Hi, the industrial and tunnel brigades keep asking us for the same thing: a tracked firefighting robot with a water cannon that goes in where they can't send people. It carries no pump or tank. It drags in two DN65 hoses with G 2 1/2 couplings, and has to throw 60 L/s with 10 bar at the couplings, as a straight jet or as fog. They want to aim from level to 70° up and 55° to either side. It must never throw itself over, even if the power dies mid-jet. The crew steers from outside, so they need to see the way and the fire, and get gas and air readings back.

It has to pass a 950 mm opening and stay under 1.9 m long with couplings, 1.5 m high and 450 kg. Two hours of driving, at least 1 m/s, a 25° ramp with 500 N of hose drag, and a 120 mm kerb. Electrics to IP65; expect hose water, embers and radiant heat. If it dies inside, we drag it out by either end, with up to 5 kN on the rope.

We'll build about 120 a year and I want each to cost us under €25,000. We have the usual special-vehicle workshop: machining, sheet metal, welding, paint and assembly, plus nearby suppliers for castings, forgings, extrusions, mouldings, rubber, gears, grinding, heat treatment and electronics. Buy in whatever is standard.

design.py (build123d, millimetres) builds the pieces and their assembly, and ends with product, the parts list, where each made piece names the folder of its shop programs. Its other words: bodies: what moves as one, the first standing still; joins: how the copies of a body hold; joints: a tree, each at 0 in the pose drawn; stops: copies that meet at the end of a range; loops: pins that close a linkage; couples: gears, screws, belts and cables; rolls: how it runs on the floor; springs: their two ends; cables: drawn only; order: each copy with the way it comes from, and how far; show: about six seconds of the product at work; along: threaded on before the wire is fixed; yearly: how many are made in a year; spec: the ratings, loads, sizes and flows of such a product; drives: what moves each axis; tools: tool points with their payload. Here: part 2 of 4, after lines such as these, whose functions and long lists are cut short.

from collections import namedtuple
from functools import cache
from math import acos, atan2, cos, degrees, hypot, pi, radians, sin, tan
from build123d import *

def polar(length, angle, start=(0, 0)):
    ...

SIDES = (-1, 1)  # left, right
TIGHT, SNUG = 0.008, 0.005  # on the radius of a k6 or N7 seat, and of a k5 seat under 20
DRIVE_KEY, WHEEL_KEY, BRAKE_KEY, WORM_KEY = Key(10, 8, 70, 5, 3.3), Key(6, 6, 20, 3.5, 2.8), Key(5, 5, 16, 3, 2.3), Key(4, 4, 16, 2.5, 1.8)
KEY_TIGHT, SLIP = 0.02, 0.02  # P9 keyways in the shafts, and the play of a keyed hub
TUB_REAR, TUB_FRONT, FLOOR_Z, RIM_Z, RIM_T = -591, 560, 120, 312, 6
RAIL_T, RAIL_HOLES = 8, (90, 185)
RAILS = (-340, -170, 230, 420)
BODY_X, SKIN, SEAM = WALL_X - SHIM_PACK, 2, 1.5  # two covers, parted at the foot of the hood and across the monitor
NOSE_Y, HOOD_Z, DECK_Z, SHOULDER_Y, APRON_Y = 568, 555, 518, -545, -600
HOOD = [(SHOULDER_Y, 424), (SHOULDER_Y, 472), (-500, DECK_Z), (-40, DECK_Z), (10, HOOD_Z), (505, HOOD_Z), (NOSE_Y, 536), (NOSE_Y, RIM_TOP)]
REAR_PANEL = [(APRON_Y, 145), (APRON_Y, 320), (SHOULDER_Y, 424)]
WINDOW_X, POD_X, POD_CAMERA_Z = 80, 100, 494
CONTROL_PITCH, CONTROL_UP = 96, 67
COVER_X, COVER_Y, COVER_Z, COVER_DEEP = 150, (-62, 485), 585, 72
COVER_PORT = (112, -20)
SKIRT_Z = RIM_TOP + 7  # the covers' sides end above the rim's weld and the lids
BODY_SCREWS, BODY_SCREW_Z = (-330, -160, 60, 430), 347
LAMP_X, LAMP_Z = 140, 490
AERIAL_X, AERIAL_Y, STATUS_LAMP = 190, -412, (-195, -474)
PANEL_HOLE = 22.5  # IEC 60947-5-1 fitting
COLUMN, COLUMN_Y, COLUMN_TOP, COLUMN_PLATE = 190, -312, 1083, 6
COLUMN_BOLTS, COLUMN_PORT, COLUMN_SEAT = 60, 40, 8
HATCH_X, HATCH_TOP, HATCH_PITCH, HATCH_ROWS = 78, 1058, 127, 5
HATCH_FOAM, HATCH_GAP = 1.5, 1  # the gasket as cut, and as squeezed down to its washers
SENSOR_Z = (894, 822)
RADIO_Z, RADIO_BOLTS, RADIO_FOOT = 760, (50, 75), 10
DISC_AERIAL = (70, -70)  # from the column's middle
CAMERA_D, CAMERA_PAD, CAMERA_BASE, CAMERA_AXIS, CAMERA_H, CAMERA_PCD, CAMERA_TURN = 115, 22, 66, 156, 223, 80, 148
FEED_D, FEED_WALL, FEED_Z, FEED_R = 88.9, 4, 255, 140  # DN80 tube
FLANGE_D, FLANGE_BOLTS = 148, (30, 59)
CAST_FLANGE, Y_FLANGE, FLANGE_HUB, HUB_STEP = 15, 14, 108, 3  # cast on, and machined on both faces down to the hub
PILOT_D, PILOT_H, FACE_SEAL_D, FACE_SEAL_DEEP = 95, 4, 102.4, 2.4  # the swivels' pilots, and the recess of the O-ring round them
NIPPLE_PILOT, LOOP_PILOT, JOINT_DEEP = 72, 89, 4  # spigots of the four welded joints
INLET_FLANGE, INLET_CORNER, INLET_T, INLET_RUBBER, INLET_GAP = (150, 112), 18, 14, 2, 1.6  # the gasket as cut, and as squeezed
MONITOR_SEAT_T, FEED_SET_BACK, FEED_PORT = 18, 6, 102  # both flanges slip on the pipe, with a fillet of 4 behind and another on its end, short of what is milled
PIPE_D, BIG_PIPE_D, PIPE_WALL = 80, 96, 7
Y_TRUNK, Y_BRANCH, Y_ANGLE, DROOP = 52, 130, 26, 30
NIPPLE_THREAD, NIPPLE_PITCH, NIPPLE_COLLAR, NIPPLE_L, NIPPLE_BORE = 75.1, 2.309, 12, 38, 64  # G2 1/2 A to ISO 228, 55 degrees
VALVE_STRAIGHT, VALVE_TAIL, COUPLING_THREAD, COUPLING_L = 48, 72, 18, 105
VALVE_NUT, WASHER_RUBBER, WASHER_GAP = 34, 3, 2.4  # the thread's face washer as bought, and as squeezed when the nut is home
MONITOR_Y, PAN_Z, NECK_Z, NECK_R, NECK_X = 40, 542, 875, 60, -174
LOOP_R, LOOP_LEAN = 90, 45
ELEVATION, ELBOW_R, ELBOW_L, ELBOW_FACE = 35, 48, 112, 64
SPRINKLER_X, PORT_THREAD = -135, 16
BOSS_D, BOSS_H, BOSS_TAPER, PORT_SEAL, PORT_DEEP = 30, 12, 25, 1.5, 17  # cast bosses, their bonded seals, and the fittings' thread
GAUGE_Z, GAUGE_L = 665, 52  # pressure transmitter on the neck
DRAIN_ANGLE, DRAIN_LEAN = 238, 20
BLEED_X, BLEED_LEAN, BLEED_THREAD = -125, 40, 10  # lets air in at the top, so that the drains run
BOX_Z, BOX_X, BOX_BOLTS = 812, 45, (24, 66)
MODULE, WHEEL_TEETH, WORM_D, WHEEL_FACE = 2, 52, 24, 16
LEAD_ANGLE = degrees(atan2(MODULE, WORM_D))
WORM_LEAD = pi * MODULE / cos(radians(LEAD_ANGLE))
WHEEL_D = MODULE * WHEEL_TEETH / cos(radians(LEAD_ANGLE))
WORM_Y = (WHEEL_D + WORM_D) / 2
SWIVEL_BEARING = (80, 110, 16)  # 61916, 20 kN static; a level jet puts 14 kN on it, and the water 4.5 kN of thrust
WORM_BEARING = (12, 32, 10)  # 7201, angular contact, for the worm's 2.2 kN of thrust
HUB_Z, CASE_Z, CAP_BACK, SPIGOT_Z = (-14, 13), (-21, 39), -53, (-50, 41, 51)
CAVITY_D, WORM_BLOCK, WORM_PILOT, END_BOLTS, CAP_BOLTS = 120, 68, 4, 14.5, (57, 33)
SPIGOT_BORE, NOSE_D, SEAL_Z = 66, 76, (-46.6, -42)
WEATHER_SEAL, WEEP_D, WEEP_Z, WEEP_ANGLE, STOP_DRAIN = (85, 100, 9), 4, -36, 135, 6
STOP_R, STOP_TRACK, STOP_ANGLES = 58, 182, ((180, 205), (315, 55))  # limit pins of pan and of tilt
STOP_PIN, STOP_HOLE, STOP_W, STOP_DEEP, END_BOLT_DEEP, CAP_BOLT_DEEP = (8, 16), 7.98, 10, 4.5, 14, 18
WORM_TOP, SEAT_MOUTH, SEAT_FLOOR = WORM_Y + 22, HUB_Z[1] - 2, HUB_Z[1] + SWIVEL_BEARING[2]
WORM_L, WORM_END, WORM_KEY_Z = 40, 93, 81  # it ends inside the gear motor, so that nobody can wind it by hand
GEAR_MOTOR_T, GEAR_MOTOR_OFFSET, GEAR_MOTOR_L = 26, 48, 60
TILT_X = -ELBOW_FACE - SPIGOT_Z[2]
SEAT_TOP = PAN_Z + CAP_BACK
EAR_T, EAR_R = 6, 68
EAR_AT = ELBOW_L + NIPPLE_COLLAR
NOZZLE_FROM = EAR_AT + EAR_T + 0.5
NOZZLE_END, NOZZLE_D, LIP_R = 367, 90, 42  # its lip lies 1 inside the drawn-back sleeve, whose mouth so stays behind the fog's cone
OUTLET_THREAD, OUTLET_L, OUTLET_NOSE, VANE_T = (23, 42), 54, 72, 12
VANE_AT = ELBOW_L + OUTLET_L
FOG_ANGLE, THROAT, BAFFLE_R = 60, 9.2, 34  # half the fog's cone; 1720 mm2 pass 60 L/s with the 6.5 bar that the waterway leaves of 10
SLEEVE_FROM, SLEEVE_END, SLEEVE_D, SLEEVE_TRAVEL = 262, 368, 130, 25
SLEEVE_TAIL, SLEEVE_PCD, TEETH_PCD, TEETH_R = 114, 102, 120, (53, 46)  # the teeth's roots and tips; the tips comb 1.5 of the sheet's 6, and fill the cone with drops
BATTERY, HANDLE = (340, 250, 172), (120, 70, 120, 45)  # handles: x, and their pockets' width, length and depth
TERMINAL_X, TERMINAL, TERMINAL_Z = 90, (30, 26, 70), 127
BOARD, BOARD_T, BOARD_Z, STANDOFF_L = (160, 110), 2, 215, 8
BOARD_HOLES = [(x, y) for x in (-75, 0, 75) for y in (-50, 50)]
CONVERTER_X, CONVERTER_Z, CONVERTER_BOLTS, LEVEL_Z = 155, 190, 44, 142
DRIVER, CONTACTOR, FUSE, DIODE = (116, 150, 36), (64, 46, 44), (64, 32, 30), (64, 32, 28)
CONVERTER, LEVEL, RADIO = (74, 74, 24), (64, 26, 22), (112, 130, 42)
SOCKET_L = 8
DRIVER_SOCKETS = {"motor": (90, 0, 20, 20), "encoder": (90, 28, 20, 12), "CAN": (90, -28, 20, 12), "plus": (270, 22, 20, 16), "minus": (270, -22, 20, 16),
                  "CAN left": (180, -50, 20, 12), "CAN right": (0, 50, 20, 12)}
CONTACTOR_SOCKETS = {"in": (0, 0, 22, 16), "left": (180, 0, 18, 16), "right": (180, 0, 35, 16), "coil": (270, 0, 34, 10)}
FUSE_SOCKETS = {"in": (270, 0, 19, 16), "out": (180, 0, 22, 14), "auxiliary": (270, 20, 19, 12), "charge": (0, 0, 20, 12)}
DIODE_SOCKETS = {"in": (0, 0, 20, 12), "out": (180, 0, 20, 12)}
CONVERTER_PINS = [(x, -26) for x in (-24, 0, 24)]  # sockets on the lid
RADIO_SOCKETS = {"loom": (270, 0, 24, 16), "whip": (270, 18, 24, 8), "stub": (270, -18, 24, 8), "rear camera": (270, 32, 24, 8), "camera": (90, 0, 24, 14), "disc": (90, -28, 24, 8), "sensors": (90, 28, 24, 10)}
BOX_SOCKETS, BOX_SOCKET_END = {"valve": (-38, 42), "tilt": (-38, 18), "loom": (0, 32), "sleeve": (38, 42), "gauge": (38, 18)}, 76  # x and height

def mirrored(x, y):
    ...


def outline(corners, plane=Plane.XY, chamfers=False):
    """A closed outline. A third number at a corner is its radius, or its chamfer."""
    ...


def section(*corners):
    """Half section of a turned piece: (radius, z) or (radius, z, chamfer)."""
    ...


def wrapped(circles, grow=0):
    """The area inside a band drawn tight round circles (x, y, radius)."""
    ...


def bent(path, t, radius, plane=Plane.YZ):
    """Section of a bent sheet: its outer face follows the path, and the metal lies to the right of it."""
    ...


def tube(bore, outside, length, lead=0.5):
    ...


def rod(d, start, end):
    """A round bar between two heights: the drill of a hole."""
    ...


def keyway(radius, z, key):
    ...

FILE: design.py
def seal_recess(bore):
    """What is milled into a flange's face at z = 0: room for a swivel's pilot, and for the O-ring round it."""
    with BuildPart() as recess:
        revolve(section((bore / 2 - 1, 0), (FACE_SEAL_D / 2, 0), (FACE_SEAL_D / 2, FACE_SEAL_DEEP), (PILOT_D / 2, FACE_SEAL_DEEP), (PILOT_D / 2, PILOT_H + 0.3), (bore / 2 - 1, PILOT_H + 0.3)), Axis.Z)
    return recess.part


def seat_blank(thickness):
    with BuildPart() as blank:
        with BuildSketch():
            RectangleRounded(FLANGE_D, 2 * (WORM_BLOCK - 2), 30)  # short of the pan motor
            Circle(FEED_D / 2 + 0.15, mode=Mode.SUBTRACT)
        extrude(amount=thickness)
    return blank.part


def make_monitor_seat():
    """The feed pipe's upper flange; the pan axis is its origin. Its face is milled after welding."""
    with BuildPart() as seat:
        add(seat_blank(MONITOR_SEAT_T))
        with Locations(Location((0, 0, MONITOR_SEAT_T), (180, 0, 0))):
            add(seal_recess(FEED_D), mode=Mode.SUBTRACT)
        with Locations(*mirrored(*FLANGE_BOLTS[::-1])):
            Hole(4.5)
    return seat.part


FEED_FROM, FEED_TO = TUB_REAR - INLET_T + FEED_SET_BACK, SEAT_TOP - PILOT_H - 1 - FEED_SET_BACK


def make_feed_pipe():
    with BuildPart() as pipe:
        with BuildLine(Plane.YZ) as path:
            FilletPolyline((FEED_FROM, FEED_Z), (MONITOR_Y, FEED_Z), (MONITOR_Y, FEED_TO), radius=FEED_R)
        with BuildSketch(Plane(origin=(0, FEED_FROM, FEED_Z), z_dir=(0, 1, 0))):
            Circle(FEED_D / 2)
            Circle(FEED_D / 2 - FEED_WALL, mode=Mode.SUBTRACT)
        sweep(path=path.line)
    return pipe.part


def inlet_flange(bore, hole, thickness):
    with BuildPart() as flange:
        with BuildSketch():
            RectangleRounded(*INLET_FLANGE, INLET_CORNER)
            Circle(bore / 2, mode=Mode.SUBTRACT)
            with Locations(*mirrored(*FLANGE_BOLTS[::-1])):
                Circle(hole / 2, mode=Mode.SUBTRACT)
        extrude(amount=thickness)
    return flange.part


def feed_flange(stock=0):
    return inlet_flange(FEED_D + 0.3, 8, INLET_T + stock)  # tapped M8


def make_feed_flange():
    """Its face is milled after welding."""
    return feed_flange()


def make_inlet_gasket():
    return inlet_flange(BIG_PIPE_D - 2 * PIPE_WALL, 9, INLET_RUBBER)


# ======== Red body
INNER_X = BODY_X - SKIN
PANEL_UP = (Vector(0, *REAR_PANEL[2]) - Vector(0, *REAR_PANEL[1])).normalized()
CONTROLS = [Plane(origin=Vector((k - 1.5) * CONTROL_PITCH, *REAR_PANEL[1]) + PANEL_UP * CONTROL_UP, x_dir=(1, 0, 0), z_dir=(0, -PANEL_UP.Z, PANEL_UP.Y)).location for k in range(4)]
NOSE_FITTINGS = [Location((x, NOSE_Y, LAMP_Z), (-90, 0, 0)) for x in (-LAMP_X, LAMP_X, 0)]
DECK_FITTINGS = [Location((*at, DECK_Z)) for at in ((AERIAL_X, AERIAL_Y), (-AERIAL_X, AERIAL_Y), STATUS_LAMP)]
POD_FITTING = Location((0, SHOULDER_Y - SKIN, POD_CAMERA_Z), (90, 0, 0))


HOOD_FOOT = (HOOD[3][0] + SEAM, DECK_Z + SEAM * (HOOD_Z - DECK_Z) / (HOOD[4][0] - HOOD[3][0]))


def body_side(corners, screws):
    with BuildPart() as side:
        with BuildSketch():
            add(outline(corners))
            with Locations(*((y, BODY_SCREW_Z) for y in screws)):
                Circle(4.35, mode=Mode.SUBTRACT)  # for M6 clinch nuts
        extrude(amount=SKIN)
    return side.part


def make_body_side():
    return body_side([(APRON_Y + (SKIRT_Z - REAR_PANEL[1][1]) * PANEL_UP.Y / PANEL_UP.Z, SKIRT_Z), *((*c, 2 * SKIN) for c in HOOD[:3]), HOOD[3], (HOOD[3][0], SKIRT_Z)], BODY_SCREWS[:2])


def make_hood_side():
    return body_side([(HOOD_FOOT[0], SKIRT_Z), HOOD_FOOT, *((*c, 2 * SKIN) for c in HOOD[4:-1]), (NOSE_Y, SKIRT_Z)], BODY_SCREWS[2:])


def cover_opening(play=0.1, front=COVER_Y[1] + 0.1):
    with BuildSketch(Plane.XY.offset(DECK_Z - 10)) as opening:
        with Locations((0, front)):
            Rectangle(2 * (COVER_X + play), front - COVER_Y[0] + 0.1, align=(Align.CENTER, Align.MAX))
    return opening.sketch


def make_deck():
    low, high = (Vector(0, *corner) for corner in HOOD[1:3])
    with BuildPart() as deck:
        extrude(bent(HOOD[:4], SKIN, SKIN), INNER_X, both=True)
        extrude(cover_opening(), 20, mode=Mode.SUBTRACT)
        with Locations((0, COLUMN_Y, DECK_Z)):
            Cylinder(COLUMN_PORT / 2, 10, mode=Mode.SUBTRACT)
            with Locations(*mirrored(COLUMN_BOLTS, COLUMN_BOLTS)):
                Cylinder(4.75, 10, mode=Mode.SUBTRACT)
        with Locations(*DECK_FITTINGS):
            Cylinder(PANEL_HOLE / 2, 10, mode=Mode.SUBTRACT)
        with BuildSketch(Plane(origin=(low + high) / 2, x_dir=(1, 0, 0), z_dir=Vector(1, 0, 0).cross(high - low))):
            RectangleRounded(44, 48, 3)  # room for the rear camera, under its pod
        extrude(amount=-SKIN, mode=Mode.SUBTRACT)
    return deck.part


def make_hood():
    with BuildPart() as hood:
        extrude(bent([HOOD_FOOT, *HOOD[4:]], SKIN, SKIN), INNER_X, both=True)
        for opening in (cover_opening(), cover_opening(SEAM, MONITOR_Y + SEAM)):
            extrude(opening, HOOD_Z - DECK_Z + 20, mode=Mode.SUBTRACT)
        with Locations(*NOSE_FITTINGS):
            Cylinder(PANEL_HOLE / 2, 10, mode=Mode.SUBTRACT)
    return hood.part


def make_rear_panel():
    with BuildPart() as panel:
        extrude(bent(REAR_PANEL, SKIN, SKIN), INNER_X, both=True)
        with Locations(*CONTROLS):
            Cylinder(PANEL_HOLE / 2, 10, mode=Mode.SUBTRACT)
        with Locations(Location(Vector(0, *REAR_PANEL[1]) + PANEL_UP * 4, CONTROLS[0].orientation)):
            Box(2 * WINDOW_X, 400, 400, align=(Align.CENTER, Align.MAX, Align.CENTER), mode=Mode.SUBTRACT)  # window of the Y-piece
    return panel.part


POD = [(SHOULDER_Y - SKIN, HOOD[1][1] - 16), (SHOULDER_Y - SKIN, DECK_Z + SKIN), (HOOD[2][0] + 20, DECK_Z + SKIN)]


def make_camera_pod():
    with BuildPart() as pod:
        extrude(bent(POD, SKIN, SKIN), POD_X, both=True)
        with Locations(POD_FITTING):
            Cylinder(PANEL_HOLE / 2, 10, mode=Mode.SUBTRACT)
    return pod.part


def make_pod_cheek():
    with BuildPart() as cheek:
        extrude(outline([(SHOULDER_Y, HOOD[1][1] + 0.1), (HOOD[2][0] - 0.1, DECK_Z), (SHOULDER_Y, DECK_Z, SKIN + 0.3)]), SKIN, dir=(0, 0, 1))
    return cheek.part


def cover_half(rear, front):
    """A tray with three flanges, upside down and open toward the monitor; its top is z = 0."""
    gap = 2 * SKIN + 0.5  # corner relief
    path = [(rear, -COVER_DEEP), (rear, 0), (front, 0)] if rear < MONITOR_Y else [(rear, 0), (front, 0), (front, -COVER_DEEP)]
    start = rear + gap * (rear < MONITOR_Y)
    with BuildPart() as cover:
        extrude(bent([(-COVER_X, -COVER_DEEP), (-COVER_X, 0), (COVER_X, 0), (COVER_X, -COVER_DEEP)], SKIN, SKIN, Plane.XZ.offset(-start)), front - rear - gap, dir=(0, 1, 0))
        extrude(bent(path, SKIN, SKIN), COVER_X - gap, both=True)
        with Locations((0, MONITOR_Y)):
            Cylinder(FLANGE_D / 2 + 2.5, 10, mode=Mode.SUBTRACT)
    return cover.part


def make_top_cover():
    return cover_half(MONITOR_Y + SEAM / 2, COVER_Y[1])


def make_rear_cover():
    with BuildPart() as cover:
        add(cover_half(COVER_Y[0], MONITOR_Y - SEAM / 2))
        with Locations(COVER_PORT):
            Cylinder(COLUMN_PORT / 2, 10, mode=Mode.SUBTRACT)
    return cover.part


def column_plate(size, hole, thickness):
    with BuildPart() as plate:
        with BuildSketch():
            RectangleRounded(*size, 3)
            Circle(COLUMN_PORT / 2, mode=Mode.SUBTRACT)
            with Locations(*mirrored(COLUMN_BOLTS, COLUMN_BOLTS)):
                Circle(hole / 2, mode=Mode.SUBTRACT)
        extrude(amount=thickness)
    return plate.part


def make_column_seat():
    return column_plate((2 * INNER_X, 150), 8, COLUMN_SEAT)  # tapped M8, a beam under the deck from side to side


def make_column_foot():
    return column_plate([COLUMN - 2 * SKIN - 0.4] * 2, 9, COLUMN_PLATE)


# ======== Column; its origin is on the deck, in its middle
COLUMN_H = COLUMN_TOP - COLUMN_PLATE - DECK_Z
HATCH_SCREWS = [(s * HATCH_X, HATCH_TOP - DECK_Z - k * HATCH_PITCH) for s in SIDES for k in range(HATCH_ROWS)]
HATCH_MIDDLE = (0, (HATCH_SCREWS[0][1] + HATCH_SCREWS[-1][1]) / 2)
HATCH_SIZE, HATCH_OPENING = (2 * HATCH_X + 22, (HATCH_ROWS - 1) * HATCH_PITCH + 28, 5), (2 * HATCH_X - 20, (HATCH_ROWS - 1) * HATCH_PITCH - 4, 10)


def make_column_front():
    """Left side and front."""
    h = COLUMN / 2
    with BuildPart() as shell:
        extrude(bent([(-h, -h + SKIN), (-h, h), (h, h)], SKIN, SKIN, Plane.XY), COLUMN_H, dir=(0, 0, 1))
        with Locations(*(Location((x, h, RADIO_Z - DECK_Z + z), (90, 0, 0)) for x, z in mirrored(*RADIO_BOLTS))):
            Cylinder(2.75, 10, mode=Mode.SUBTRACT)  # for the radio
    return shell.part


def make_column_rear():
    """Right side, and the rear with its opening."""
    h = COLUMN / 2
    with BuildPart() as shell:
        extrude(bent([(h, h - SKIN), (h, -h), (-h, -h)], SKIN, SKIN, Plane.XY), COLUMN_H, dir=(0, 0, 1))
        with BuildSketch(Plane.XZ.offset(h)):
            with Locations(HATCH_MIDDLE):
                RectangleRounded(*HATCH_OPENING)
            with Locations(*HATCH_SCREWS):
                Circle(3.2)  # for M5 clinch nuts
        extrude(amount=-SKIN, mode=Mode.SUBTRACT)
    return shell.part


def make_column_hatch():
    with BuildPart() as hatch:
        with BuildSketch():
            with Locations(HATCH_MIDDLE):
                RectangleRounded(*HATCH_SIZE)
            with Locations(*HATCH_SCREWS):
                Circle(3, mode=Mode.SUBTRACT)
            with Locations(*((0, z - DECK_Z) for z in SENSOR_Z)):
                Circle(PANEL_HOLE / 2, mode=Mode.SUBTRACT)
        extrude(amount=SKIN)
    return hatch.part


def make_hatch_gasket():
    with BuildPart() as gasket:
        with BuildSketch():
            with Locations(HATCH_MIDDLE):
                RectangleRounded(*HATCH_SIZE)
                RectangleRounded(*HATCH_OPENING, mode=Mode.SUBTRACT)
            with Locations(*HATCH_SCREWS):
                Circle(5.1, mode=Mode.SUBTRACT)
        extrude(amount=HATCH_FOAM)
    return gasket.part


def make_column_cap():
    with BuildPart() as cap:
        with BuildSketch():
            RectangleRounded(COLUMN, COLUMN, 2 * SKIN)
            Circle(15, mode=Mode.SUBTRACT)
            with PolarLocations(CAMERA_PCD / 2, 4):
                Circle(3.3, mode=Mode.SUBTRACT)
            with Locations(DISC_AERIAL):
                Circle(PANEL_HOLE / 2, mode=Mode.SUBTRACT)
        extrude(amount=COLUMN_PLATE)
    return cap.part


def make_camera_foot():
    with BuildPart() as foot:
        revolve(section((0, 0), (CAMERA_D / 2 - 3, 0), (CAMERA_D / 2 - 3, CAMERA_PAD - 5), (CAMERA_D / 2 + 6, CAMERA_PAD - 4), (CAMERA_D / 2 + 6, CAMERA_PAD), (0, CAMERA_PAD)), Axis.Z)
        with PolarLocations(CAMERA_PCD / 2, 4):
            add(rod(6, 0, 14), mode=Mode.SUBTRACT)
    return foot.part


def make_camera_base():
    with BuildPart() as base:
        revolve(section((0, CAMERA_PAD), (CAMERA_D / 2, CAMERA_PAD), (CAMERA_D / 2, CAMERA_BASE, 1), (20.1, CAMERA_BASE), (20.1, CAMERA_BASE - 20), (0, CAMERA_BASE - 20)), Axis.Z)
    return base.part


CAMERA_BALL, CAMERA_SLOT, LENS_AT, LENS_R = 55, 74, 48, 22


def camera_ball(play=0):
    """A ball with two flat cheeks and their trunnions, on the x axis."""
    with BuildPart() as ball:
        Sphere(CAMERA_BALL + play, rotation=(0, 90, 0))
        Box(CAMERA_SLOT - 1 + play, 3 * CAMERA_BALL, 3 * CAMERA_BALL, mode=Mode.INTERSECT)
        Cylinder(10 + play / 10, CAMERA_SLOT + 14 + play, rotation=(0, 90, 0))
    return ball.part


def make_camera_yoke():
    r = CAMERA_D / 2
    with BuildPart() as yoke:
        revolve(outline([(0, CAMERA_BASE - 19.8), (20, CAMERA_BASE - 19.8), (20, CAMERA_BASE + 0.3), (r, CAMERA_BASE + 0.3), (r, CAMERA_H, r - 4), (0, CAMERA_H)], Plane.XZ), Axis.Z)
        with BuildSketch(Plane.XZ.offset(20)):
            with Locations((0, CAMERA_AXIS - 44)):
                RectangleRounded(CAMERA_SLOT - 2, CAMERA_H, 34, align=(Align.CENTER, Align.MIN))
        extrude(amount=-CAMERA_D, mode=Mode.SUBTRACT)  # opening for the lens
        with Locations((0, 0, CAMERA_AXIS)):
            add(camera_ball(1), mode=Mode.SUBTRACT)
    return yoke.part


def make_camera_head():
    """Looks along +y."""
    with BuildPart() as head:
        add(camera_ball())
        with BuildSketch(Plane.XZ.offset(-LENS_AT)):
            Circle(LENS_R)
        extrude(amount=-10, mode=Mode.SUBTRACT)
        with Locations(Location((0, 0, 0), (-42, 0, 0))):
            add(rod(10, CAMERA_BALL - 3, CAMERA_BALL + 1), mode=Mode.SUBTRACT)  # light sensor
    return head.part


def make_camera_window():
    with BuildPart() as window:
        revolve(section((0, 0), (LENS_R, 0), (LENS_R, 2), (17, 4), (15, 3), (0, 3)), Axis.Z)
    return window.part


# ======== Worm swivel
def case_outline():
    with BuildSketch() as sketch:
        Circle(FLANGE_D / 2)
        Rectangle(2 * WORM_BLOCK, FLANGE_D, mode=Mode.INTERSECT)
        Rectangle(2 * WORM_BLOCK, WORM_TOP, align=(Align.CENTER, Align.MIN))
        fillet(sketch.vertices().group_by(Axis.Y)[-1], 2)
    return sketch.sketch


def make_swivel_case():
    low, high = CASE_Z
    seat, seal = SWIVEL_BEARING[1] / 2 - TIGHT, WEATHER_SEAL[1] / 2
    with BuildPart() as case:
        with BuildSketch(Plane.XY.offset(low)):
            add(case_outline())
        extrude(amount=high - low)
        revolve(section((0, low), (CAVITY_D / 2 + 0.6, low), (CAVITY_D / 2, low + 0.6), (CAVITY_D / 2, SEAT_MOUTH), (seat + 0.6, SEAT_MOUTH), (seat, SEAT_MOUTH + 0.6), (seat, SEAT_FLOOR),
                        (seal, SEAT_FLOOR), (seal, high - 0.6), (seal + 0.6, high), (0, high)), Axis.Z, mode=Mode.SUBTRACT)
        with Locations(Location((0, WORM_Y, 0), (0, 90, 0))):
            Cylinder(WORM_BEARING[1] / 2 - TIGHT, 2 * WORM_BLOCK, mode=Mode.SUBTRACT)
        for end in SIDES:
            with BuildSketch(Plane.YZ.offset(end * WORM_BLOCK)):
                with Locations((WORM_Y, 0)):
                    with Locations(*mirrored(END_BOLTS, END_BOLTS)):
                        Circle(2)  # M4
            extrude(amount=-end * END_BOLT_DEEP, mode=Mode.SUBTRACT)
        with Locations(*mirrored(*CAP_BOLTS)):
            add(rod(6, low, low + CAP_BOLT_DEEP), mode=Mode.SUBTRACT)  # M6
        with BuildSketch(Plane.XY.offset(high)):
            SlotArc(Edge.make_circle(STOP_R, start_angle=270 - STOP_TRACK / 2, end_angle=270 + STOP_TRACK / 2), STOP_W)  # track of the limit pins
            with Locations((0, -STOP_R)):
                Rectangle(STOP_DRAIN, 20, align=(Align.CENTER, Align.MAX))  # and its drain
        extrude(amount=-STOP_DEEP, mode=Mode.SUBTRACT)
        with Locations(Location((0, WORM_TOP, 0), (90, 0, 0))):
            Cylinder(3, 20, mode=Mode.SUBTRACT)  # M6 for the grease nipple
    return case.part


PILOT_R = PILOT_D / 2 - 0.05
WEEP, WEEP_L = Rot(0, 0, WEEP_ANGLE) * Pos(FLANGE_D / 2, 0, WEEP_Z) * Rot(0, 90, 0), 23


def make_swivel_cap():
    seat, floor, bore = SWIVEL_BEARING[1] / 2 - TIGHT, HUB_Z[0] - SWIVEL_BEARING[2], NOSE_D / 2 + 0.1
    with BuildPart() as cap:
        revolve(section((PILOT_R, CAP_BACK - PILOT_H, 0.6), (PILOT_R, CAP_BACK), (FLANGE_D / 2, CAP_BACK, 1), (FLANGE_D / 2, CASE_Z[0], 0.5), (CAVITY_D / 2 - 0.03, CASE_Z[0]), (CAVITY_D / 2 - 0.03, HUB_Z[0] - 1, 0.6),
                        (seat, HUB_Z[0] - 1, 0.6), (seat, floor - 0.2), (seat - 2.5, floor - 0.2), (seat - 2.5, floor - 8.6), (bore, floor - 8.6, 1),
                        (bore, SEAL_Z[1]), (bore + 2.7, SEAL_Z[1]), (bore + 2.7, SEAL_Z[0]), (bore, SEAL_Z[0]), (bore, CAP_BACK - PILOT_H)), Axis.Z)
        with Locations(WEEP):
            add(rod(WEEP_D, 1, -WEEP_L), mode=Mode.SUBTRACT)  # what passes the O-ring runs out here, ahead of the bearing
        with Locations(*mirrored(*CAP_BOLTS)):
            add(rod(6.6, CAP_BACK, CASE_Z[0]), mode=Mode.SUBTRACT)
            add(rod(11, CAP_BACK, CAP_BACK + 7), mode=Mode.SUBTRACT)
        with Locations(*mirrored(*FLANGE_BOLTS)):
            add(rod(8, CAP_BACK, CASE_Z[0]), mode=Mode.SUBTRACT)  # M8
    return cap.part


CLIP_Z = HUB_Z[0] - SWIVEL_BEARING[2]


def spigot_blank(stock=0):
    nose, under, top = SPIGOT_Z
    r, seal, bore = SWIVEL_BEARING[0] / 2 + TIGHT + stock, NOSE_D / 2 + stock, SPIGOT_BORE / 2
    groove, shoulder = SWIVEL_BEARING[0] / 2 - 1.75, WEATHER_SEAL[0] / 2 + stock
    with BuildPart() as blank:
        revolve(section((bore + 3, nose), (seal, nose, 1 + stock), (seal, CLIP_Z - 8), (r, CLIP_Z - 8, 0.6 + stock), (r, CLIP_Z - 2.65), (groove, CLIP_Z - 2.65), (groove, CLIP_Z), (r, CLIP_Z),
                        (r, SEAT_FLOOR), (shoulder, SEAT_FLOOR, 0.5 + stock), (shoulder, under), (FLANGE_D / 2, under, 0.6), (FLANGE_D / 2, top, 0.6), (PILOT_R, top),
                        (PILOT_R, top + PILOT_H, 0.6), (bore, top + PILOT_H), (bore, nose + 8)), Axis.Z)
    return blank.part


def make_spigot():
    _, under, top = SPIGOT_Z
    with BuildPart() as spigot:
        add(spigot_blank())
        add(keyway(SWIVEL_BEARING[0] / 2, sum(HUB_Z) / 2, WHEEL_KEY), mode=Mode.SUBTRACT)
        with Locations(*mirrored(*FLANGE_BOLTS)):
            add(rod(8, under, top), mode=Mode.SUBTRACT)  # M8
        with Locations(*(polar(STOP_R, a) for pair in STOP_ANGLES for a in pair)):
            add(rod(STOP_HOLE, under, top), mode=Mode.SUBTRACT)  # reamed under size
    return spigot.part


BACKLASH = 0.2
WHEEL_RIM, THROAT_R, HOB_R = WHEEL_D / 2 + 1.75 * MODULE, WORM_D / 2 - MODULE, WORM_D / 2 + 1.25 * MODULE


def gap_rise(z):
    """How far the wheel's tooth gaps rise at z, as they follow the round of the worm."""
    return HOB_R - (HOB_R ** 2 - z ** 2) ** 0.5


def wheel_gap(z):
    """Section at z of the involute gap that follows the tooth on +x."""
    pressure = atan2(tan(radians(20)), cos(radians(LEAD_ANGLE)))
    pitch, rise, step = WHEEL_D / 2, gap_rise(z), 360 / WHEEL_TEETH
    base, root = pitch * cos(pressure), pitch - 1.25 * MODULE + rise
    involute = lambda r: tan(acos(base / r)) - acos(base / r)
    half = lambda r: degrees(((WORM_LEAD - BACKLASH) / 4 + rise * tan(pressure)) / pitch + involute(pitch) - involute(r))
    radii, twist = (root, root + 1.3 * MODULE, root + 2.6 * MODULE), degrees(z * tan(radians(LEAD_ANGLE)) / pitch)
    flanks = [polar(r, twist + half(r)) for r in radii], [polar(r, twist + step - half(r)) for r in radii[::-1]]
    with BuildLine(Plane.XY.offset(z)) as gap:
        for before, flank in zip(flanks[::-1], flanks):
            Line(before[-1], flank[0])
            ThreePointArc(*flank)
    return Face(gap.wire())


def make_worm_wheel():
    """A gear maker's stock wheel, supplied bored. Rim and teeth wrap round the worm, and bear along a line, with 290 MPa at the rated torque."""
    bore, face, (low, high) = SWIVEL_BEARING[0] / 2 + 0.045, WHEEL_FACE / 2, HUB_Z
    gap = Solid.make_loft([wheel_gap(k * (WHEEL_FACE + 1) / 6).outer_wire() for k in range(-3, 4)])
    with BuildPart() as wheel:
        revolve(section((bore, low, 0.5), (43.5, low), (43.5, low + 1), (46, low + 1), (46, -face), (WHEEL_RIM, -face), (WHEEL_RIM, face), (46, face), (46, high - 1), (43.5, high - 1), (43.5, high), (bore, high, 0.5)), Axis.Z)
        Torus(WORM_Y, THROAT_R, mode=Mode.SUBTRACT)
        with PolarLocations(0, WHEEL_TEETH):
            add(gap, mode=Mode.SUBTRACT)
        with Locations((SWIVEL_BEARING[0] / 2, 0)):
            Box(2 * WHEEL_KEY.hub, WHEEL_KEY.width, 40, mode=Mode.SUBTRACT)  # keyway
    return wheel.part


def worm_blank(stock=0):
    r, seat, tip = WORM_BEARING[0] / 2 + SNUG + stock, WORM_BLOCK - WORM_PILOT - WORM_BEARING[2], WORM_D / 2 + MODULE
    with BuildPart() as blank:
        revolve(section((0, -seat - WORM_BEARING[2]), (r, -seat - WORM_BEARING[2], 0.6 + stock), (r, -seat), (9, -seat, 0.5), (9, -WORM_L / 2), (tip, -WORM_L / 2, 2), (tip, WORM_L / 2, 2), (9, WORM_L / 2),
                        (9, seat, 0.5), (r, seat), (r, WORM_END, 0.6 + stock), (0, WORM_END)), Axis.Z)
    return blank.part


WORM_ROOT = WORM_D / 2 - 1.25 * MODULE
WORM_GAP = WORM_LEAD / 2 + BACKLASH / 2 - 2.5 * MODULE * tan(radians(20))  # at the root


def make_worm():
    """One right-hand start; at z = 0 its groove faces +x."""
    out = WORM_D / 2 + MODULE + 0.2
    flare = (out - WORM_ROOT) * tan(radians(20))
    groove = outline([(WORM_ROOT, -WORM_GAP / 2), (out, -WORM_GAP / 2 - flare), (out, WORM_GAP / 2 + flare), (WORM_ROOT, WORM_GAP / 2)], Plane.XZ)
    turn = Solid.sweep(groove.face(), Wire([Edge.make_helix(WORM_LEAD, WORM_LEAD, WORM_D / 2)]), is_frenet=True)
    with BuildPart() as worm:
        add(worm_blank())
        for k in range(-4, 4):
            add(turn.moved(Location((0, 0, k * WORM_LEAD))), mode=Mode.SUBTRACT)
        add(keyway(WORM_BEARING[0] / 2, WORM_KEY_Z, WORM_KEY), mode=Mode.SUBTRACT)
    return worm.part


def make_worm_cover():
    pilot = WORM_BEARING[1] / 2 - 0.03
    with BuildPart() as cover:
        revolve(section((0, 1), (12, 1), (12, -WORM_PILOT + 0.1), (pilot, -WORM_PILOT + 0.1, 0.5), (pilot, 0), (25, 0), (25, 6, 1), (0, 6)), Axis.Z)
        with Locations(*mirrored(END_BOLTS, END_BOLTS)):
            Hole(2.25)
    return cover.part


def make_gear_motor_case():
    """Its hollow output lies on the z axis, its motor toward -y."""
    pilot = WORM_BEARING[1] / 2 - 0.03
    with BuildPart() as case:
        with BuildSketch():
            add(outline([(-22, 22, 7), (-22, -GEAR_MOTOR_OFFSET - 22, 21), (22, -GEAR_MOTOR_OFFSET - 22, 21), (22, 22, 7)]))
        extrude(amount=GEAR_MOTOR_T)
        add(rod(2 * pilot, -WORM_PILOT + 0.1, 0))
        add(rod(20.2, -WORM_PILOT, GEAR_MOTOR_T), mode=Mode.SUBTRACT)
        add(rod(24.2, 3.9, GEAR_MOTOR_T - 3.9), mode=Mode.SUBTRACT)
        with Locations((0, -GEAR_MOTOR_OFFSET)):
            add(rod(38, GEAR_MOTOR_T, GEAR_MOTOR_T + GEAR_MOTOR_L))
            add(rod(28, GEAR_MOTOR_T, GEAR_MOTOR_T + GEAR_MOTOR_L + 12))  # encoder
        with Locations(Location((0, -GEAR_MOTOR_OFFSET, GEAR_MOTOR_T / 2), (90, 0, 0))):
            add(rod(15, 0, 34))  # socket
        with Locations(*mirrored(END_BOLTS, END_BOLTS)):
            Hole(2.25)
    return case.part


def make_gear_motor_hub():
    with BuildPart() as hub:
        add(tube(WORM_BEARING[0] + SLIP, 20, GEAR_MOTOR_T))
        add(ring(18, 24, GEAR_MOTOR_T - 8).moved(Location((0, 0, 4))))
        with Locations((WORM_BEARING[0] / 2, 0)):
            Box(2 * WORM_KEY.hub, WORM_KEY.width, 3 * GEAR_MOTOR_T, mode=Mode.SUBTRACT)
    return hub.part


# ======== Cast pipes. Each lies in its parting plane, z = 0; less `wall` it is its own core, and `past` lengthens it at the ends.
def round_run(start, angle, *steps):
    """A straight pipe from a point along an angle; steps are (distance, diameter)."""
    profile = outline([(steps[0][0], 0), *((x, d / 2) for x, d in steps), (steps[-1][0], 0)])
    with BuildPart() as run:
        revolve(profile, Axis.X)
    return run.part.moved(Location(start, angle))


def round_bend(centre, radius, start, sweep, d):
    """A bend about a centre, anticlockwise from the angle start."""
    with BuildPart() as bend:
        with BuildSketch(Plane.XZ):
            with Locations((radius, 0)):
                Circle(d / 2)
        revolve(axis=Axis.Z, revolution_arc=sweep)
    return bend.part.moved(Location(centre, start))


def toward(start, angle):
    """At a pipe's end, with z along the angle and y along the pull."""
    return Location(Plane(origin=start, x_dir=polar(1, angle + 90), z_dir=polar(1, angle)))


def flange_hub(thickness, pipe_d, skirt=0):
    """Blends a cast flange, whose face is z = 0, into its pipe."""
    r, foot, sunk = FLANGE_HUB / 2, thickness + HUB_STEP, pipe_d / 2 - 4
    with BuildPart() as hub:
        revolve(section((0, 1), (r + skirt, 1), (r + skirt, foot - skirt), (sunk, foot + r - sunk), (0, foot + r - sunk)), Axis.Z)
    return hub.part


def cast_boss(stock=0):
    """Stands on a pipe's crown at z = 0."""
    flare = tan(radians(BOSS_TAPER))
    with BuildPart() as boss:
        revolve(section((0, -16), (BOSS_D / 2 + (BOSS_H + 16) * flare, -16), (BOSS_D / 2 - stock * flare, BOSS_H + stock), (0, BOSS_H + 3 * stock)), Axis.Z)
    return boss.part


def flanged_pipe(pipe, flange, pipe_d, bosses, sockets):
    """A casting with a swivel's flange and tapped bosses, each at its place; sockets: (place, diameter) of the ends that take a spigot."""
    with BuildPart() as part:
        add(pipe())
        with Locations(flange):
            add(rod(FLANGE_D, 0, CAST_FLANGE))
            add(flange_hub(CAST_FLANGE, pipe_d))
            add(seal_recess(pipe_d - 2 * PIPE_WALL), mode=Mode.SUBTRACT)
            with Locations(*mirrored(*FLANGE_BOLTS)):
                add(rod(9, 0, CAST_FLANGE), mode=Mode.SUBTRACT)
        for boss in bosses:
            add(boss * cast_boss())
            add(boss * rod(PORT_THREAD, -18, BOSS_H), mode=Mode.SUBTRACT)  # M16 x 1.5
        add(pipe(PIPE_WALL, 1), mode=Mode.SUBTRACT)
        for end, d in sockets:
            add(end * rod(d, -JOINT_DEEP - 0.3, 0), mode=Mode.SUBTRACT)
    return part.part


NECK_FROM = PAN_Z + SPIGOT_Z[2]
NECK_H = NECK_Z - NECK_FROM
LOOP_FACE, LOOP_TAIL = TILT_X + CAP_BACK - NECK_X, 2
NECK_FLANGE, NECK_END = toward((0, 0), 90), toward((NECK_X + LOOP_TAIL, NECK_H), 180)
NECK_BOSSES = [toward((SPRINKLER_X, NECK_H + BIG_PIPE_D / 2), 90), toward((PIPE_D / 2, GAUGE_Z - NECK_FROM), 0)]

def neck_pipe(wall=0, past=0):
    small, big = PIPE_D - 2 * wall, BIG_PIPE_D - 2 * wall
    with BuildPart() as pipe:
        add(round_run((0, 0), 90, (-past, small), (NECK_H - NECK_R, small)))
        add(round_bend((-NECK_R, NECK_H - NECK_R), NECK_R, 0, 90, small))
        add(round_run((0, NECK_H), 180, (NECK_R, small), (NECK_R + 30, big), (-NECK_X - LOOP_TAIL + past, big)))
    return pipe.part


BLEED = Pos(BLEED_X, NECK_H) * Rot(-BLEED_LEAN, 0, 0) * Pos(0, 0, BIG_PIPE_D / 2)


def make_neck():
    with BuildPart() as neck:
        add(flanged_pipe(neck_pipe, NECK_FLANGE, PIPE_D, NECK_BOSSES, [(NECK_END, LOOP_PILOT)]))
        add(BLEED * rod(BLEED_THREAD, 1, -PIPE_WALL - 2), mode=Mode.SUBTRACT)  # M10 x 1
    return neck.part


def loop_pipe(wall=0, past=0):
    d = BIG_PIPE_D - 2 * wall
    with BuildPart() as pipe:
        add(round_bend((0, 0), LOOP_R, 90, 180, d))
        add(round_run((0, -LOOP_R), 0, (0, d), (LOOP_FACE + past, d)))
        add(round_run((0, LOOP_R), 0, (0, d), (LOOP_TAIL + JOINT_DEEP + past, d)))
    return pipe.part


DRAIN = Rot(0, 0, DRAIN_ANGLE) * Pos(LOOP_R, 0) * Rot(0, DRAIN_LEAN, 0) * Pos(0, 0, BIG_PIPE_D / 2)
LOOP_FLANGE, LOOP_END = toward((LOOP_FACE, -LOOP_R), 180), toward((LOOP_TAIL, LOOP_R), 0)


def make_return_bend():
    with BuildPart() as bend:
        add(flanged_pipe(loop_pipe, LOOP_FLANGE, BIG_PIPE_D, [DRAIN], []))
        add(LOOP_END * ring(LOOP_PILOT - 0.2, BIG_PIPE_D + 2, JOINT_DEEP), mode=Mode.SUBTRACT)  # leaves the spigot for the neck
    return bend.part


def elbow_pipe(wall=0, past=0):
    d = PIPE_D - 2 * wall
    with BuildPart() as pipe:
        add(round_run((0, 0), 180, (ELBOW_R, d), (ELBOW_FACE + past, d)))
        add(round_bend((-ELBOW_R, ELBOW_R), ELBOW_R, 270, 90, d))
        add(round_run((0, 0), 90, (ELBOW_R, d), (ELBOW_L + past, d)))
    return pipe.part


ELBOW_FLANGE, ELBOW_END = toward((-ELBOW_FACE, 0), 0), toward((0, ELBOW_L), 90)


def make_outlet_elbow():
    return flanged_pipe(elbow_pipe, ELBOW_FLANGE, PIPE_D, [], [(ELBOW_END, NIPPLE_PILOT)])


Y_BALL = BIG_PIPE_D / 2 + 4
Y_DRAIN = Location((Y_TRUNK, 0, 2 - Y_BALL), (180, 0, 0))  # empties the riser behind the non-return flaps
Y_FACE, Y_ENDS = toward((0, 0), 0), [toward(polar(Y_BRANCH, s * Y_ANGLE, (Y_TRUNK, 0)), s * Y_ANGLE) for s in SIDES]


def y_pipe(wall=0, past=0):
    big, small = BIG_PIPE_D - 2 * wall, PIPE_D - 2 * wall
    with BuildPart() as pipe:
        add(round_run((0, 0), 0, (-past, big), (Y_TRUNK, big)))
        with Locations((Y_TRUNK, 0)):
            Sphere(Y_BALL - wall, rotation=(0, 90, 0))
        for side in SIDES:
            add(round_run((Y_TRUNK, 0), side * Y_ANGLE, (0, small), (Y_BRANCH + past, small)))
    return pipe.part


def make_y_piece():
    with BuildPart() as piece:
        add(y_pipe())
        add(Y_FACE * inlet_flange(BIG_PIPE_D - PIPE_WALL, 9, Y_FLANGE))
        add(Y_FACE * flange_hub(Y_FLANGE, BIG_PIPE_D))
        add(Y_DRAIN * cast_boss())
        add(Y_DRAIN * rod(PORT_THREAD, -18, BOSS_H), mode=Mode.SUBTRACT)  # M16 x 1.5
        add(y_pipe(PIPE_WALL, 1), mode=Mode.SUBTRACT)
        for end in Y_ENDS:
            add(end * rod(NIPPLE_PILOT, -JOINT_DEEP - 0.3, 0), mode=Mode.SUBTRACT)
    return piece.part


NIPPLE_FOOT = [(NIPPLE_BORE / 2, -JOINT_DEEP), (NIPPLE_PILOT / 2 - 0.1, -JOINT_DEEP, 0.6), (NIPPLE_PILOT / 2 - 0.1, 0), (43, 0, 1), (43, NIPPLE_COLLAR, 0.5)]


def make_nipple():
    r = NIPPLE_THREAD / 2
    with BuildPart() as nipple:
        revolve(section(*NIPPLE_FOOT, (r - 1.8, NIPPLE_COLLAR), (r - 1.8, NIPPLE_COLLAR + 5), (r, NIPPLE_COLLAR + 5), (r, NIPPLE_L, 1.6), (NIPPLE_BORE / 2, NIPPLE_L)), Axis.Z)
    return nipple.part


def make_outlet_nipple():
    r, (start, end) = NIPPLE_THREAD / 2, OUTLET_THREAD
    with BuildPart() as nipple:
        revolve(section(*NIPPLE_FOOT, (r, NIPPLE_COLLAR), (r, NIPPLE_COLLAR + EAR_T), (r - 1.8, NIPPLE_COLLAR + EAR_T), (r - 1.8, start), (r, start),
                        (r, end - 1.4), (OUTLET_NOSE / 2, end), (OUTLET_NOSE / 2, OUTLET_L, 1), (NIPPLE_BORE / 2, OUTLET_L)), Axis.Z)  # the plain nose seals in the nozzle
    return nipple.part


def make_box_bracket():
    with BuildPart() as bracket:
        with BuildSketch():
            add(outline([(-25, -78, 5), (BOX_X + 36, -78, 5), (BOX_X + 36, 78, 5), (BOX_X - 36, 78, 5), (BOX_X - 36, 0, 5), (-25, 0, 5)]))
            with Locations((BOX_X, 0)):
                with Locations(*mirrored(*BOX_BOLTS)):
                    Circle(2.5, mode=Mode.SUBTRACT)  # M5
        extrude(amount=6)
    return bracket.part


def box_socket(name):
    x, height = BOX_SOCKETS[name]
    return Location((x, -BOX_SOCKET_END, height), (90, 0, 0))


def make_junction_box():
    with BuildPart() as box:
        with BuildSketch():
            RectangleRounded(70, 148, 6)
            with Locations(*mirrored(*BOX_BOLTS)):
                Circle(2.75, mode=Mode.SUBTRACT)
        extrude(amount=4)
        with BuildSketch(Plane.XY.offset(4)):
            RectangleRounded(100, 116, 8)
        extrude(amount=50)
        with BuildSketch(Plane.XY.offset(54)):
            RectangleRounded(104, 120, 10)
        extrude(amount=12)  # lid
        fillet(box.edges().group_by(Axis.Z)[-1], 3)
        with Locations(*map(box_socket, BOX_SOCKETS)):
            add(rod(14, -18, 0))  # sockets
        with Locations(Location((-38, 58, 30), (-90, 0, 0))):
            add(rod(12, 0, 18))
            add(rod(6, 18, 100))  # aerial of the monitor's own hand set
    return box.part


GAUGE_SOCKET = Location((0, 20, GAUGE_L - 10), (-90, 0, 0))


def make_pressure_transmitter():
    with BuildPart() as gauge:
        add(hexagon(24, 0, 8))
        revolve(section((0, -PORT_DEEP), (PORT_THREAD / 2, -PORT_DEEP, 1), (PORT_THREAD / 2, 8), (11, 8), (11, GAUGE_L, 1), (0, GAUGE_L)), Axis.Z)
        with Locations(GAUGE_SOCKET):
            add(rod(12, -12, 0))
    return gauge.part


# ======== Nozzle
def fog_cone(r, gap=0):
    """Where the cone of the body's lip, or one that lies `gap` ahead of it, has the radius r."""
    return NOZZLE_END + (r - LIP_R) / tan(radians(FOG_ANGLE)) + gap / sin(radians(FOG_ANGLE))


NOZZLE_SEALS = (VANE_AT - 6, NOZZLE_END - 16)


def make_nozzle_body():
    r, bore, thread, socket = NOZZLE_D / 2, NIPPLE_BORE / 2, NIPPLE_THREAD / 2, OUTLET_NOSE / 2 + 0.15
    inner, outer = ((z - 2, z + 2) for z in NOZZLE_SEALS)
    run_out = ELBOW_L + OUTLET_THREAD[1] + 1.5
    with BuildPart() as body:
        revolve(section((thread, NOZZLE_FROM, 1), (r, NOZZLE_FROM, 1), (r, outer[0]), (r - 2.4, outer[0]), (r - 2.4, outer[1]),
                        (r, outer[1]), (r, NOZZLE_END, 1), (LIP_R, NOZZLE_END), (bore, fog_cone(bore)), (bore, VANE_AT + VANE_T), (socket, VANE_AT + VANE_T),
                        (socket, inner[1]), (socket + 2.25, inner[1]), (socket + 2.25, inner[0]), (socket, inner[0]), (socket, run_out), (thread, run_out)), Axis.Z)
    return body.part


def make_vane_ring():
    with BuildPart() as vanes:
        with BuildSketch():
            Circle(OUTLET_NOSE / 2 - 0.2)
            Circle(NIPPLE_BORE / 2, mode=Mode.SUBTRACT)
            with PolarLocations(17, 3):
                Rectangle(34, 4)
            Circle(9.5)
            Circle(5.25, mode=Mode.SUBTRACT)
        extrude(amount=VANE_T)
    return vanes.part


def make_baffle():
    start, rim = VANE_AT + VANE_T, fog_cone(BAFFLE_R, THROAT)
    with BuildPart() as baffle:
        revolve(section((0, start + 25), (5, start + 25), (5, start), (9, start, 0.5), (9, fog_cone(9, THROAT)), (BAFFLE_R, rim), (BAFFLE_R, rim + 4, 1), (0, rim + 4)), Axis.Z)
    return baffle.part


def make_nozzle_sleeve():
    """Drawn back, it lets the sheet of water out over the teeth as fog; pushed forward, its bore turns the sheet into a jet."""
    r, bore, tail = SLEEVE_D / 2, NOZZLE_D / 2 + 0.1, SLEEVE_TAIL / 2
    with BuildPart() as part:
        revolve(section((bore, SLEEVE_FROM, 1), (tail, SLEEVE_FROM, 1), (tail, SLEEVE_FROM + 10), (r, SLEEVE_END - 34), (r, SLEEVE_END, 1), (bore, SLEEVE_END, 0.5)), Axis.Z)
        with PolarLocations(SLEEVE_PCD / 2, 3):
            add(rod(4, SLEEVE_FROM, SLEEVE_FROM + 12), mode=Mode.SUBTRACT)  # M4
        with PolarLocations(TEETH_PCD / 2, 3, 60):
            add(rod(4, SLEEVE_END - 12, SLEEVE_END), mode=Mode.SUBTRACT)  # M4
    return part.part


def make_fog_teeth():
    root, tip = TEETH_R
    with BuildPart() as ring:
        with BuildSketch():
            Circle(SLEEVE_D / 2)
            add(outline([polar(r, 15 * k + a) for k in range(24) for r, a in ((root, -4), (root, 4), (tip, 5.5), (tip, 9.5))]), mode=Mode.SUBTRACT)
            with PolarLocations(TEETH_PCD / 2, 3, 60):
                Circle(2.25, mode=Mode.SUBTRACT)
        extrude(amount=3)
    return ring.part


def ear_sketch(outside, bore, ear):
    with BuildSketch() as sketch:
        add(wrapped([(0, 0, outside / 2), (EAR_R, 0, ear)]))
        Circle(bore / 2, mode=Mode.SUBTRACT)
    return sketch.sketch


def make_actuator_plate():
    with BuildPart() as plate:
        with BuildSketch():
            add(ear_sketch(NOZZLE_D, NIPPLE_THREAD + 0.4, 19))
            with Locations((EAR_R, 10), (EAR_R, -10)):
                Circle(2.75, mode=Mode.SUBTRACT)
        extrude(amount=EAR_T)
    return plate.part


def make_sleeve_yoke():
    with BuildPart() as plate:
        with BuildSketch():
            add(ear_sketch(SLEEVE_TAIL, NOZZLE_D + 1, 11))
            with Locations((EAR_R, 0)):
                Circle(3.3, mode=Mode.SUBTRACT)
            with PolarLocations(SLEEVE_PCD / 2, 3):
                Circle(2.25, mode=Mode.SUBTRACT)
        extrude(amount=EAR_T)
    return plate.part


ACTUATOR_L = SLEEVE_FROM - EAR_AT - 2 * EAR_T


def make_actuator_case():
    with BuildPart() as case:
        with BuildSketch():
            RectangleRounded(38, 38, 8)
        extrude(amount=ACTUATOR_L - 36)
        add(rod(24, 0, ACTUATOR_L - 8))
        add(rod(12.1, ACTUATOR_L - 62, ACTUATOR_L), mode=Mode.SUBTRACT)
        with Locations((0, 10), (0, -10)):
            add(rod(5, 0, 12), mode=Mode.SUBTRACT)
        with Locations(Location((0, 0, 22), (0, 90, 0))):
            add(rod(13, 0, 30))  # socket
    return case.part


def make_actuator_rod():
    with BuildPart() as part:
        revolve(section((0, ACTUATOR_L - 62), (6, ACTUATOR_L - 62), (6, ACTUATOR_L), (3, ACTUATOR_L), (3, ACTUATOR_L - 14), (0, ACTUATOR_L - 14)), Axis.Z)
    return part.part


# ======== Water curtain; z runs up from each piece's seat
VALVE_H, SPRINKLER_H, SPRINKLER_TIP, JET_Z = 78, 101, 18, 97


def make_sprinkler_valve():
    with BuildPart() as valve:
        revolve(section((4, -PORT_DEEP), (PORT_THREAD / 2, -PORT_DEEP, 1), (PORT_THREAD / 2, 0), (12, 0), (12, 6), (10, 6), (10, 30), (15, 34), (15, VALVE_H - 12), (12, VALVE_H - 10), (12, VALVE_H),
                        (PORT_THREAD / 2, VALVE_H), (PORT_THREAD / 2, VALVE_H - 22), (4, VALVE_H - 22)), Axis.Z)
        with Locations(Location((0, 0, 52), (0, 90, 0))):
            add(rod(20, 10, 36))
        with BuildSketch(Plane.XY.offset(6)):
            with Locations((46, 0)):
                RectangleRounded(30, 30, 5)
        extrude(amount=60)  # coil and plug
    return valve.part


def make_sprinkler_body():
    r = PORT_THREAD / 2
    with BuildPart() as body:
        revolve(section((0, JET_Z + 2.5), (5, JET_Z + 2.5), (5, -20), (r, -20, 1), (r, -3), (r - 1.2, -3), (r - 1.2, 0), (10, 0), (10, 14), (19, 26), (19, 74), (14, 80), (14, SPRINKLER_H),
                        (r - 1.2, SPRINKLER_H), (r - 1.2, SPRINKLER_H + 3), (r, SPRINKLER_H + 3), (r, SPRINKLER_H + SPRINKLER_TIP, 1), (0, SPRINKLER_H + SPRINKLER_TIP)), Axis.Z)
        with Locations(*(Location((0, 0, JET_Z), turn) for turn in ((90, 0, 0), (0, 90, 0)))):
            Cylinder(2, 40, mode=Mode.SUBTRACT)  # four jets
    return body.part


def make_sprinkler_cap():
    """The jets strike its skirt, which spreads them to a falling curtain."""
    with BuildPart() as cap:
        revolve(section((PORT_THREAD / 2, 0), (17, 0), (28, -8), (30, -8, 0.5), (30, SPRINKLER_TIP, 2), (PORT_THREAD / 2, SPRINKLER_TIP)), Axis.Z)
    return cap.part


def make_drain_cock():
    with BuildPart() as cock:
        revolve(section((0, -PORT_DEEP), (PORT_THREAD / 2, -PORT_DEEP, 1), (PORT_THREAD / 2, 0), (12, 0), (12, 7), (7, 8), (7, 14), (11, 14), (11, 22, 1.5), (0, 22)), Axis.Z)
    return cock.part


def make_bleed_screw():
    r = BLEED_THREAD / 2
    with BuildPart() as screw:
        add(hexagon(14, 1, 6))
        revolve(section((0, -PIPE_WALL), (r, -PIPE_WALL, 0.6), (r, 1), (4, 1), (4, 8), (7, 8), (7, 14, 1), (0, 14)), Axis.Z)
    return screw.part


# ======== Inlets; z runs outward from the nipple's collar, and the tail droops toward -y
TAIL = Location((0, 0, VALVE_STRAIGHT), (DROOP, 0, 0))
WASHER_Z = NIPPLE_L - NIPPLE_COLLAR


def make_inlet_valve():
    """The nut, with the non-return flap in it."""
    with BuildPart() as valve:
        revolve(section((NIPPLE_THREAD / 2, 0), (45, 0, 2), (45, VALVE_NUT, 2), (NIPPLE_BORE / 2, VALVE_NUT), (NIPPLE_BORE / 2, WASHER_Z + WASHER_GAP), (NIPPLE_THREAD / 2, WASHER_Z + WASHER_GAP)), Axis.Z)
        with PolarLocations(45, 3, 90):
            with Locations((0, 0, 16)):
                Box(12, 14, 24)  # lugs
    return valve.part


def make_inlet_elbow():
    """Swivels on the nut: hanging as drawn, it lets the hose down to the floor; turned up, it clears steps and slopes."""
    with BuildPart() as elbow:
        with Locations((0, 0, VALVE_STRAIGHT)):
            Sphere(44)
        with Locations(TAIL):
            add(rod(84, 0, VALVE_TAIL - COUPLING_THREAD))
            add(rod(NIPPLE_THREAD, 0, VALVE_TAIL))
        add(rod(100, 0, VALVE_NUT), mode=Mode.SUBTRACT)
        add(rod(NIPPLE_BORE, 0, VALVE_STRAIGHT), mode=Mode.SUBTRACT)
        with Locations((0, 0, VALVE_STRAIGHT)):
            Sphere(NIPPLE_BORE / 2 + 2, mode=Mode.SUBTRACT)
        with Locations(TAIL):
            add(rod(NIPPLE_BORE, 0, VALVE_TAIL), mode=Mode.SUBTRACT)
    return elbow.part


def make_coupling_ring():
    with BuildPart() as ring:
        revolve(section((NIPPLE_THREAD / 2, -COUPLING_THREAD), (50, -COUPLING_THREAD, 2), (50, 16, 3), (NIPPLE_BORE / 2, 16), (NIPPLE_BORE / 2, 0), (NIPPLE_THREAD / 2, 0)), Axis.Z)
    return ring.part


def make_hose_tail():
    with BuildPart() as tail:
        revolve(section((NIPPLE_BORE / 2, 16), (44, 16), (44, 56), (39, 66), (39, COUPLING_L, 2), (NIPPLE_BORE / 2, COUPLING_L)), Axis.Z)
    return tail.part


# ======== Bought electrics
def panel_fitting(*head, behind=34):
    """A fitting on an M22 barrel; head: its half section from the panel outward."""
    with BuildPart() as fitting:
        revolve(section((0, -behind), (9, -behind), (9, -16), (11, -16), (11, 0), *head, (0, head[-1][1])), Axis.Z)
    return fitting.part


def make_stop_button():
    return panel_fitting((14, 0), (14, 5), (9, 5), (9, 12), (15, 12), (15, 20, 3), (6, 22))


def make_power_switch():
    with BuildPart() as switch:
        add(panel_fitting((18, 0), (18, 12, 2)))
        with Locations((0, 0, 18)):
            Box(7, 30, 12)
    return switch.part


def make_lamp_switch():
    return panel_fitting((15, 0), (15, 11, 1.5), (11, 11), (11, 14, 1))


def make_charging_socket():
    return panel_fitting((15, 0), (15, 4), (18, 4), (18, 18, 2))


def make_driving_camera():
    return panel_fitting((17, 0), (17, 10, 2), (10, 10), (9, 7), behind=26)


def make_head_lamp():
    return panel_fitting((24, 0), (38, 8), (38, 20, 2), (33, 20), (33, 18))


def make_status_lamp():
    return panel_fitting((14, 0), (14, 5), (11, 5), (11, 24, 6))


def make_whip_aerial():
    return panel_fitting((16, 0), (16, 30, 4), (7, 34), (7, 96), (2.5, 102), (2.5, 518), (6, 522), (6, 573, 2))


def make_stub_aerial():
    return panel_fitting((15, 0), (15, 14, 3), (10, 16), (9, 114, 4))


def make_disc_aerial():
    return panel_fitting((14, 0), (14, 3), (6, 5), (6, 30), (20, 32), (40, 38), (40, 43), (22, 48))


def make_gas_sensor():
    with BuildPart() as sensor:
        add(panel_fitting((13, 0), (13, 3), (13, 9, 2), (7, 9), (7, 6)))
        with BuildSketch():
            RectangleRounded(42, 42, 3)
        extrude(amount=3)
    return sensor.part


def socket_place(size, angle, along, height, _):
    """On a side of a cased unit; z points out of it."""
    return Rot(0, 0, angle) * Pos(size[angle % 180 // 90] / 2, along, height) * Rot(0, 90, 0)


def footed_box(size, holes, hole, foot, sockets={}):
    """A cased unit that stands on z = 0 with a flange for its screws."""
    with BuildPart() as unit:
        with BuildSketch():
            RectangleRounded(max(size[0], 2 * max(x for x, _ in holes) + 2.4 * hole), max(size[1], 2 * max(y for _, y in holes) + 2.4 * hole), 3)
            with Locations(*holes):
                Circle(hole / 2, mode=Mode.SUBTRACT)
        extrude(amount=foot)
        with BuildSketch():
            RectangleRounded(*size[:2], 5)
        extrude(amount=size[2])
        for socket in sockets.values():
            with Locations(socket_place(size, *socket)):
                add(rod(socket[3], -2, SOCKET_L))
    return unit.part


RAIL_SPAN, RAIL_MIDDLE = (RAIL_HOLES[1] - RAIL_HOLES[0]) / 2, sum(RAIL_HOLES) / 2
BATTERY_HOLES = mirrored(RAIL_HOLES[1], (RAILS[3] - RAILS[2]) / 2)
DRIVER_HOLES = mirrored(RAIL_SPAN, (RAILS[1] - RAILS[0]) / 2)
PAIR_HOLES = [(RAIL_SPAN, 0), (-RAIL_SPAN, 0)]
CONVERTER_HOLES = [(CONVERTER_BOLTS, 0), (-CONVERTER_BOLTS, 0)]


def make_battery():
    (x, width, length, deep), top = HANDLE, BATTERY[2]
    with BuildPart() as battery:
        add(footed_box(BATTERY, BATTERY_HOLES, 7, 4))
        with Locations(*((s * TERMINAL_X, (BATTERY[1] + TERMINAL[1]) / 2, TERMINAL_Z) for s in SIDES)):
            Box(*TERMINAL)  # covered studs
        with BuildSketch(Plane.XY.offset(top)):
            with Locations((-x, 0), (x, 0)):
                RectangleRounded(width, length, 10)
        extrude(amount=-deep, mode=Mode.SUBTRACT)
        with Locations(*(Location((s * x, 0, top - 9), (90, 0, 0)) for s in SIDES)):
            Cylinder(8, length + 2)  # lifting handles
        with Locations((0, 80, top)):
            Box(40, 60, 28, mode=Mode.SUBTRACT)
            with Locations((0, 8, -8)):
                Box(18, 10, 14)  # lever of the breaker, which makes the studs dead
    return battery.part


def make_motor_driver():
    with BuildPart() as driver:
        add(footed_box(DRIVER, DRIVER_HOLES, 7, 4, DRIVER_SOCKETS))
        with Locations((0, 0, DRIVER[2])):
            with GridLocations(14, 0, 7, 1):
                Box(3, 130, 12)  # fins
    return driver.part


def make_contactor():
    return footed_box(CONTACTOR, PAIR_HOLES, 7, 4, CONTACTOR_SOCKETS)


def make_fuse_holder():
    return footed_box(FUSE, PAIR_HOLES, 7, 4, FUSE_SOCKETS)


def make_charge_diode():
    return footed_box(DIODE, PAIR_HOLES, 7, 4, DIODE_SOCKETS)


def make_converter():
    with BuildPart() as converter:
        add(footed_box(CONVERTER, CONVERTER_HOLES, 4.5, 4))
        with Locations((0, 10, CONVERTER[2])):
            with GridLocations(10, 0, 7, 1):
                Box(2.5, 48, 20)  # fins
        with Locations(*CONVERTER_PINS):
            add(rod(12, CONVERTER[2], CONVERTER[2] + SOCKET_L))
    return converter.part


def make_inclinometer():
    with BuildPart() as level:
        add(footed_box(LEVEL, CONVERTER_HOLES, 4.5, 4))
        add(rod(12, LEVEL[2], LEVEL[2] + SOCKET_L))
    return level.part


def make_radio():
    return footed_box(RADIO, mirrored(*RADIO_BOLTS), 5, RADIO_FOOT, RADIO_SOCKETS)  # tapped M5


def make_controller_board():
    with BuildPart() as board:
        with BuildSketch():
            RectangleRounded(*BOARD, 3)
            with Locations(*BOARD_HOLES):
                Circle(1.6, mode=Mode.SUBTRACT)
        extrude(amount=BOARD_T)
    return board.part


# ======== Standard parts
@cache
def cap_screw(d, length):
    head, key = {3: (5.5, 2.5), 4: (7, 3), 5: (8.5, 4), 6: (10, 5), 8: (13, 6), 10: (16, 8)}[d]
    with BuildPart() as screw:
        revolve(section((0, -length), (d / 2, -length, d / 10), (d / 2, 0), (head / 2, 0), (head / 2, d, d / 12), (0, d)), Axis.Z)
        with BuildSketch(Plane.XY.offset(d)):
            RegularPolygon(key / 2, 6, major_radius=False)
        extrude(amount=-0.55 * d, mode=Mode.SUBTRACT)
    return screw.part


@cache
def button_screw(d, length):
    head, high, key = {5: (9.5, 2.75, 3), 6: (10.5, 3.3, 4)}[d]
    with BuildPart() as screw:
        revolve(section((0, -length), (d / 2, -length, 0.6), (d / 2, 0), (head / 2, 0), (head / 2, 0.2 * high), (0.4 * head, 0.65 * high), (0.26 * head, high), (0, high)), Axis.Z)
        with BuildSketch(Plane.XY.offset(high)):
            RegularPolygon(key / 2, 6, major_radius=False)
        extrude(amount=-0.6 * high, mode=Mode.SUBTRACT)
    return screw.part


def hexagon(flats, start, end):
    with BuildPart() as part:
        with BuildSketch(Plane.XY.offset(start)):
            RegularPolygon(flats / 2, 6, major_radius=False)
        extrude(amount=end - start)
    return part.part


@cache
def hex_bolt(d, length):
    flats, high = {8: (13, 5.3), 10: (16, 6.4)}[d]
    with BuildPart() as bolt:
        add(hexagon(flats, 0, high))
        revolve(section((0, -length), (d / 2, -length, 0.6), (d / 2, 0), (0, 0)), Axis.Z)
    return bolt.part


def dowel(d, length):
    with BuildPart() as pin:
        revolve(section((0, 0), (d / 2 + SNUG, 0, 0.5), (d / 2 + SNUG, length, 0.5), (0, length)), Axis.Z)  # m6
    return pin.part


def nut(d, flats, high):
    with BuildPart() as part:
        add(hexagon(flats, 0, high))
        Hole(d / 2)
    return part.part


def make_tension_nut():
    with BuildPart() as part:
        add(hexagon(16, 0, 8.4))
        revolve(section((0, 8.4), (7.5, 8.4), (7.5, 11.4, 1.1), (0, 11.4)), Axis.Z)
        Hole(5)
    return part.part
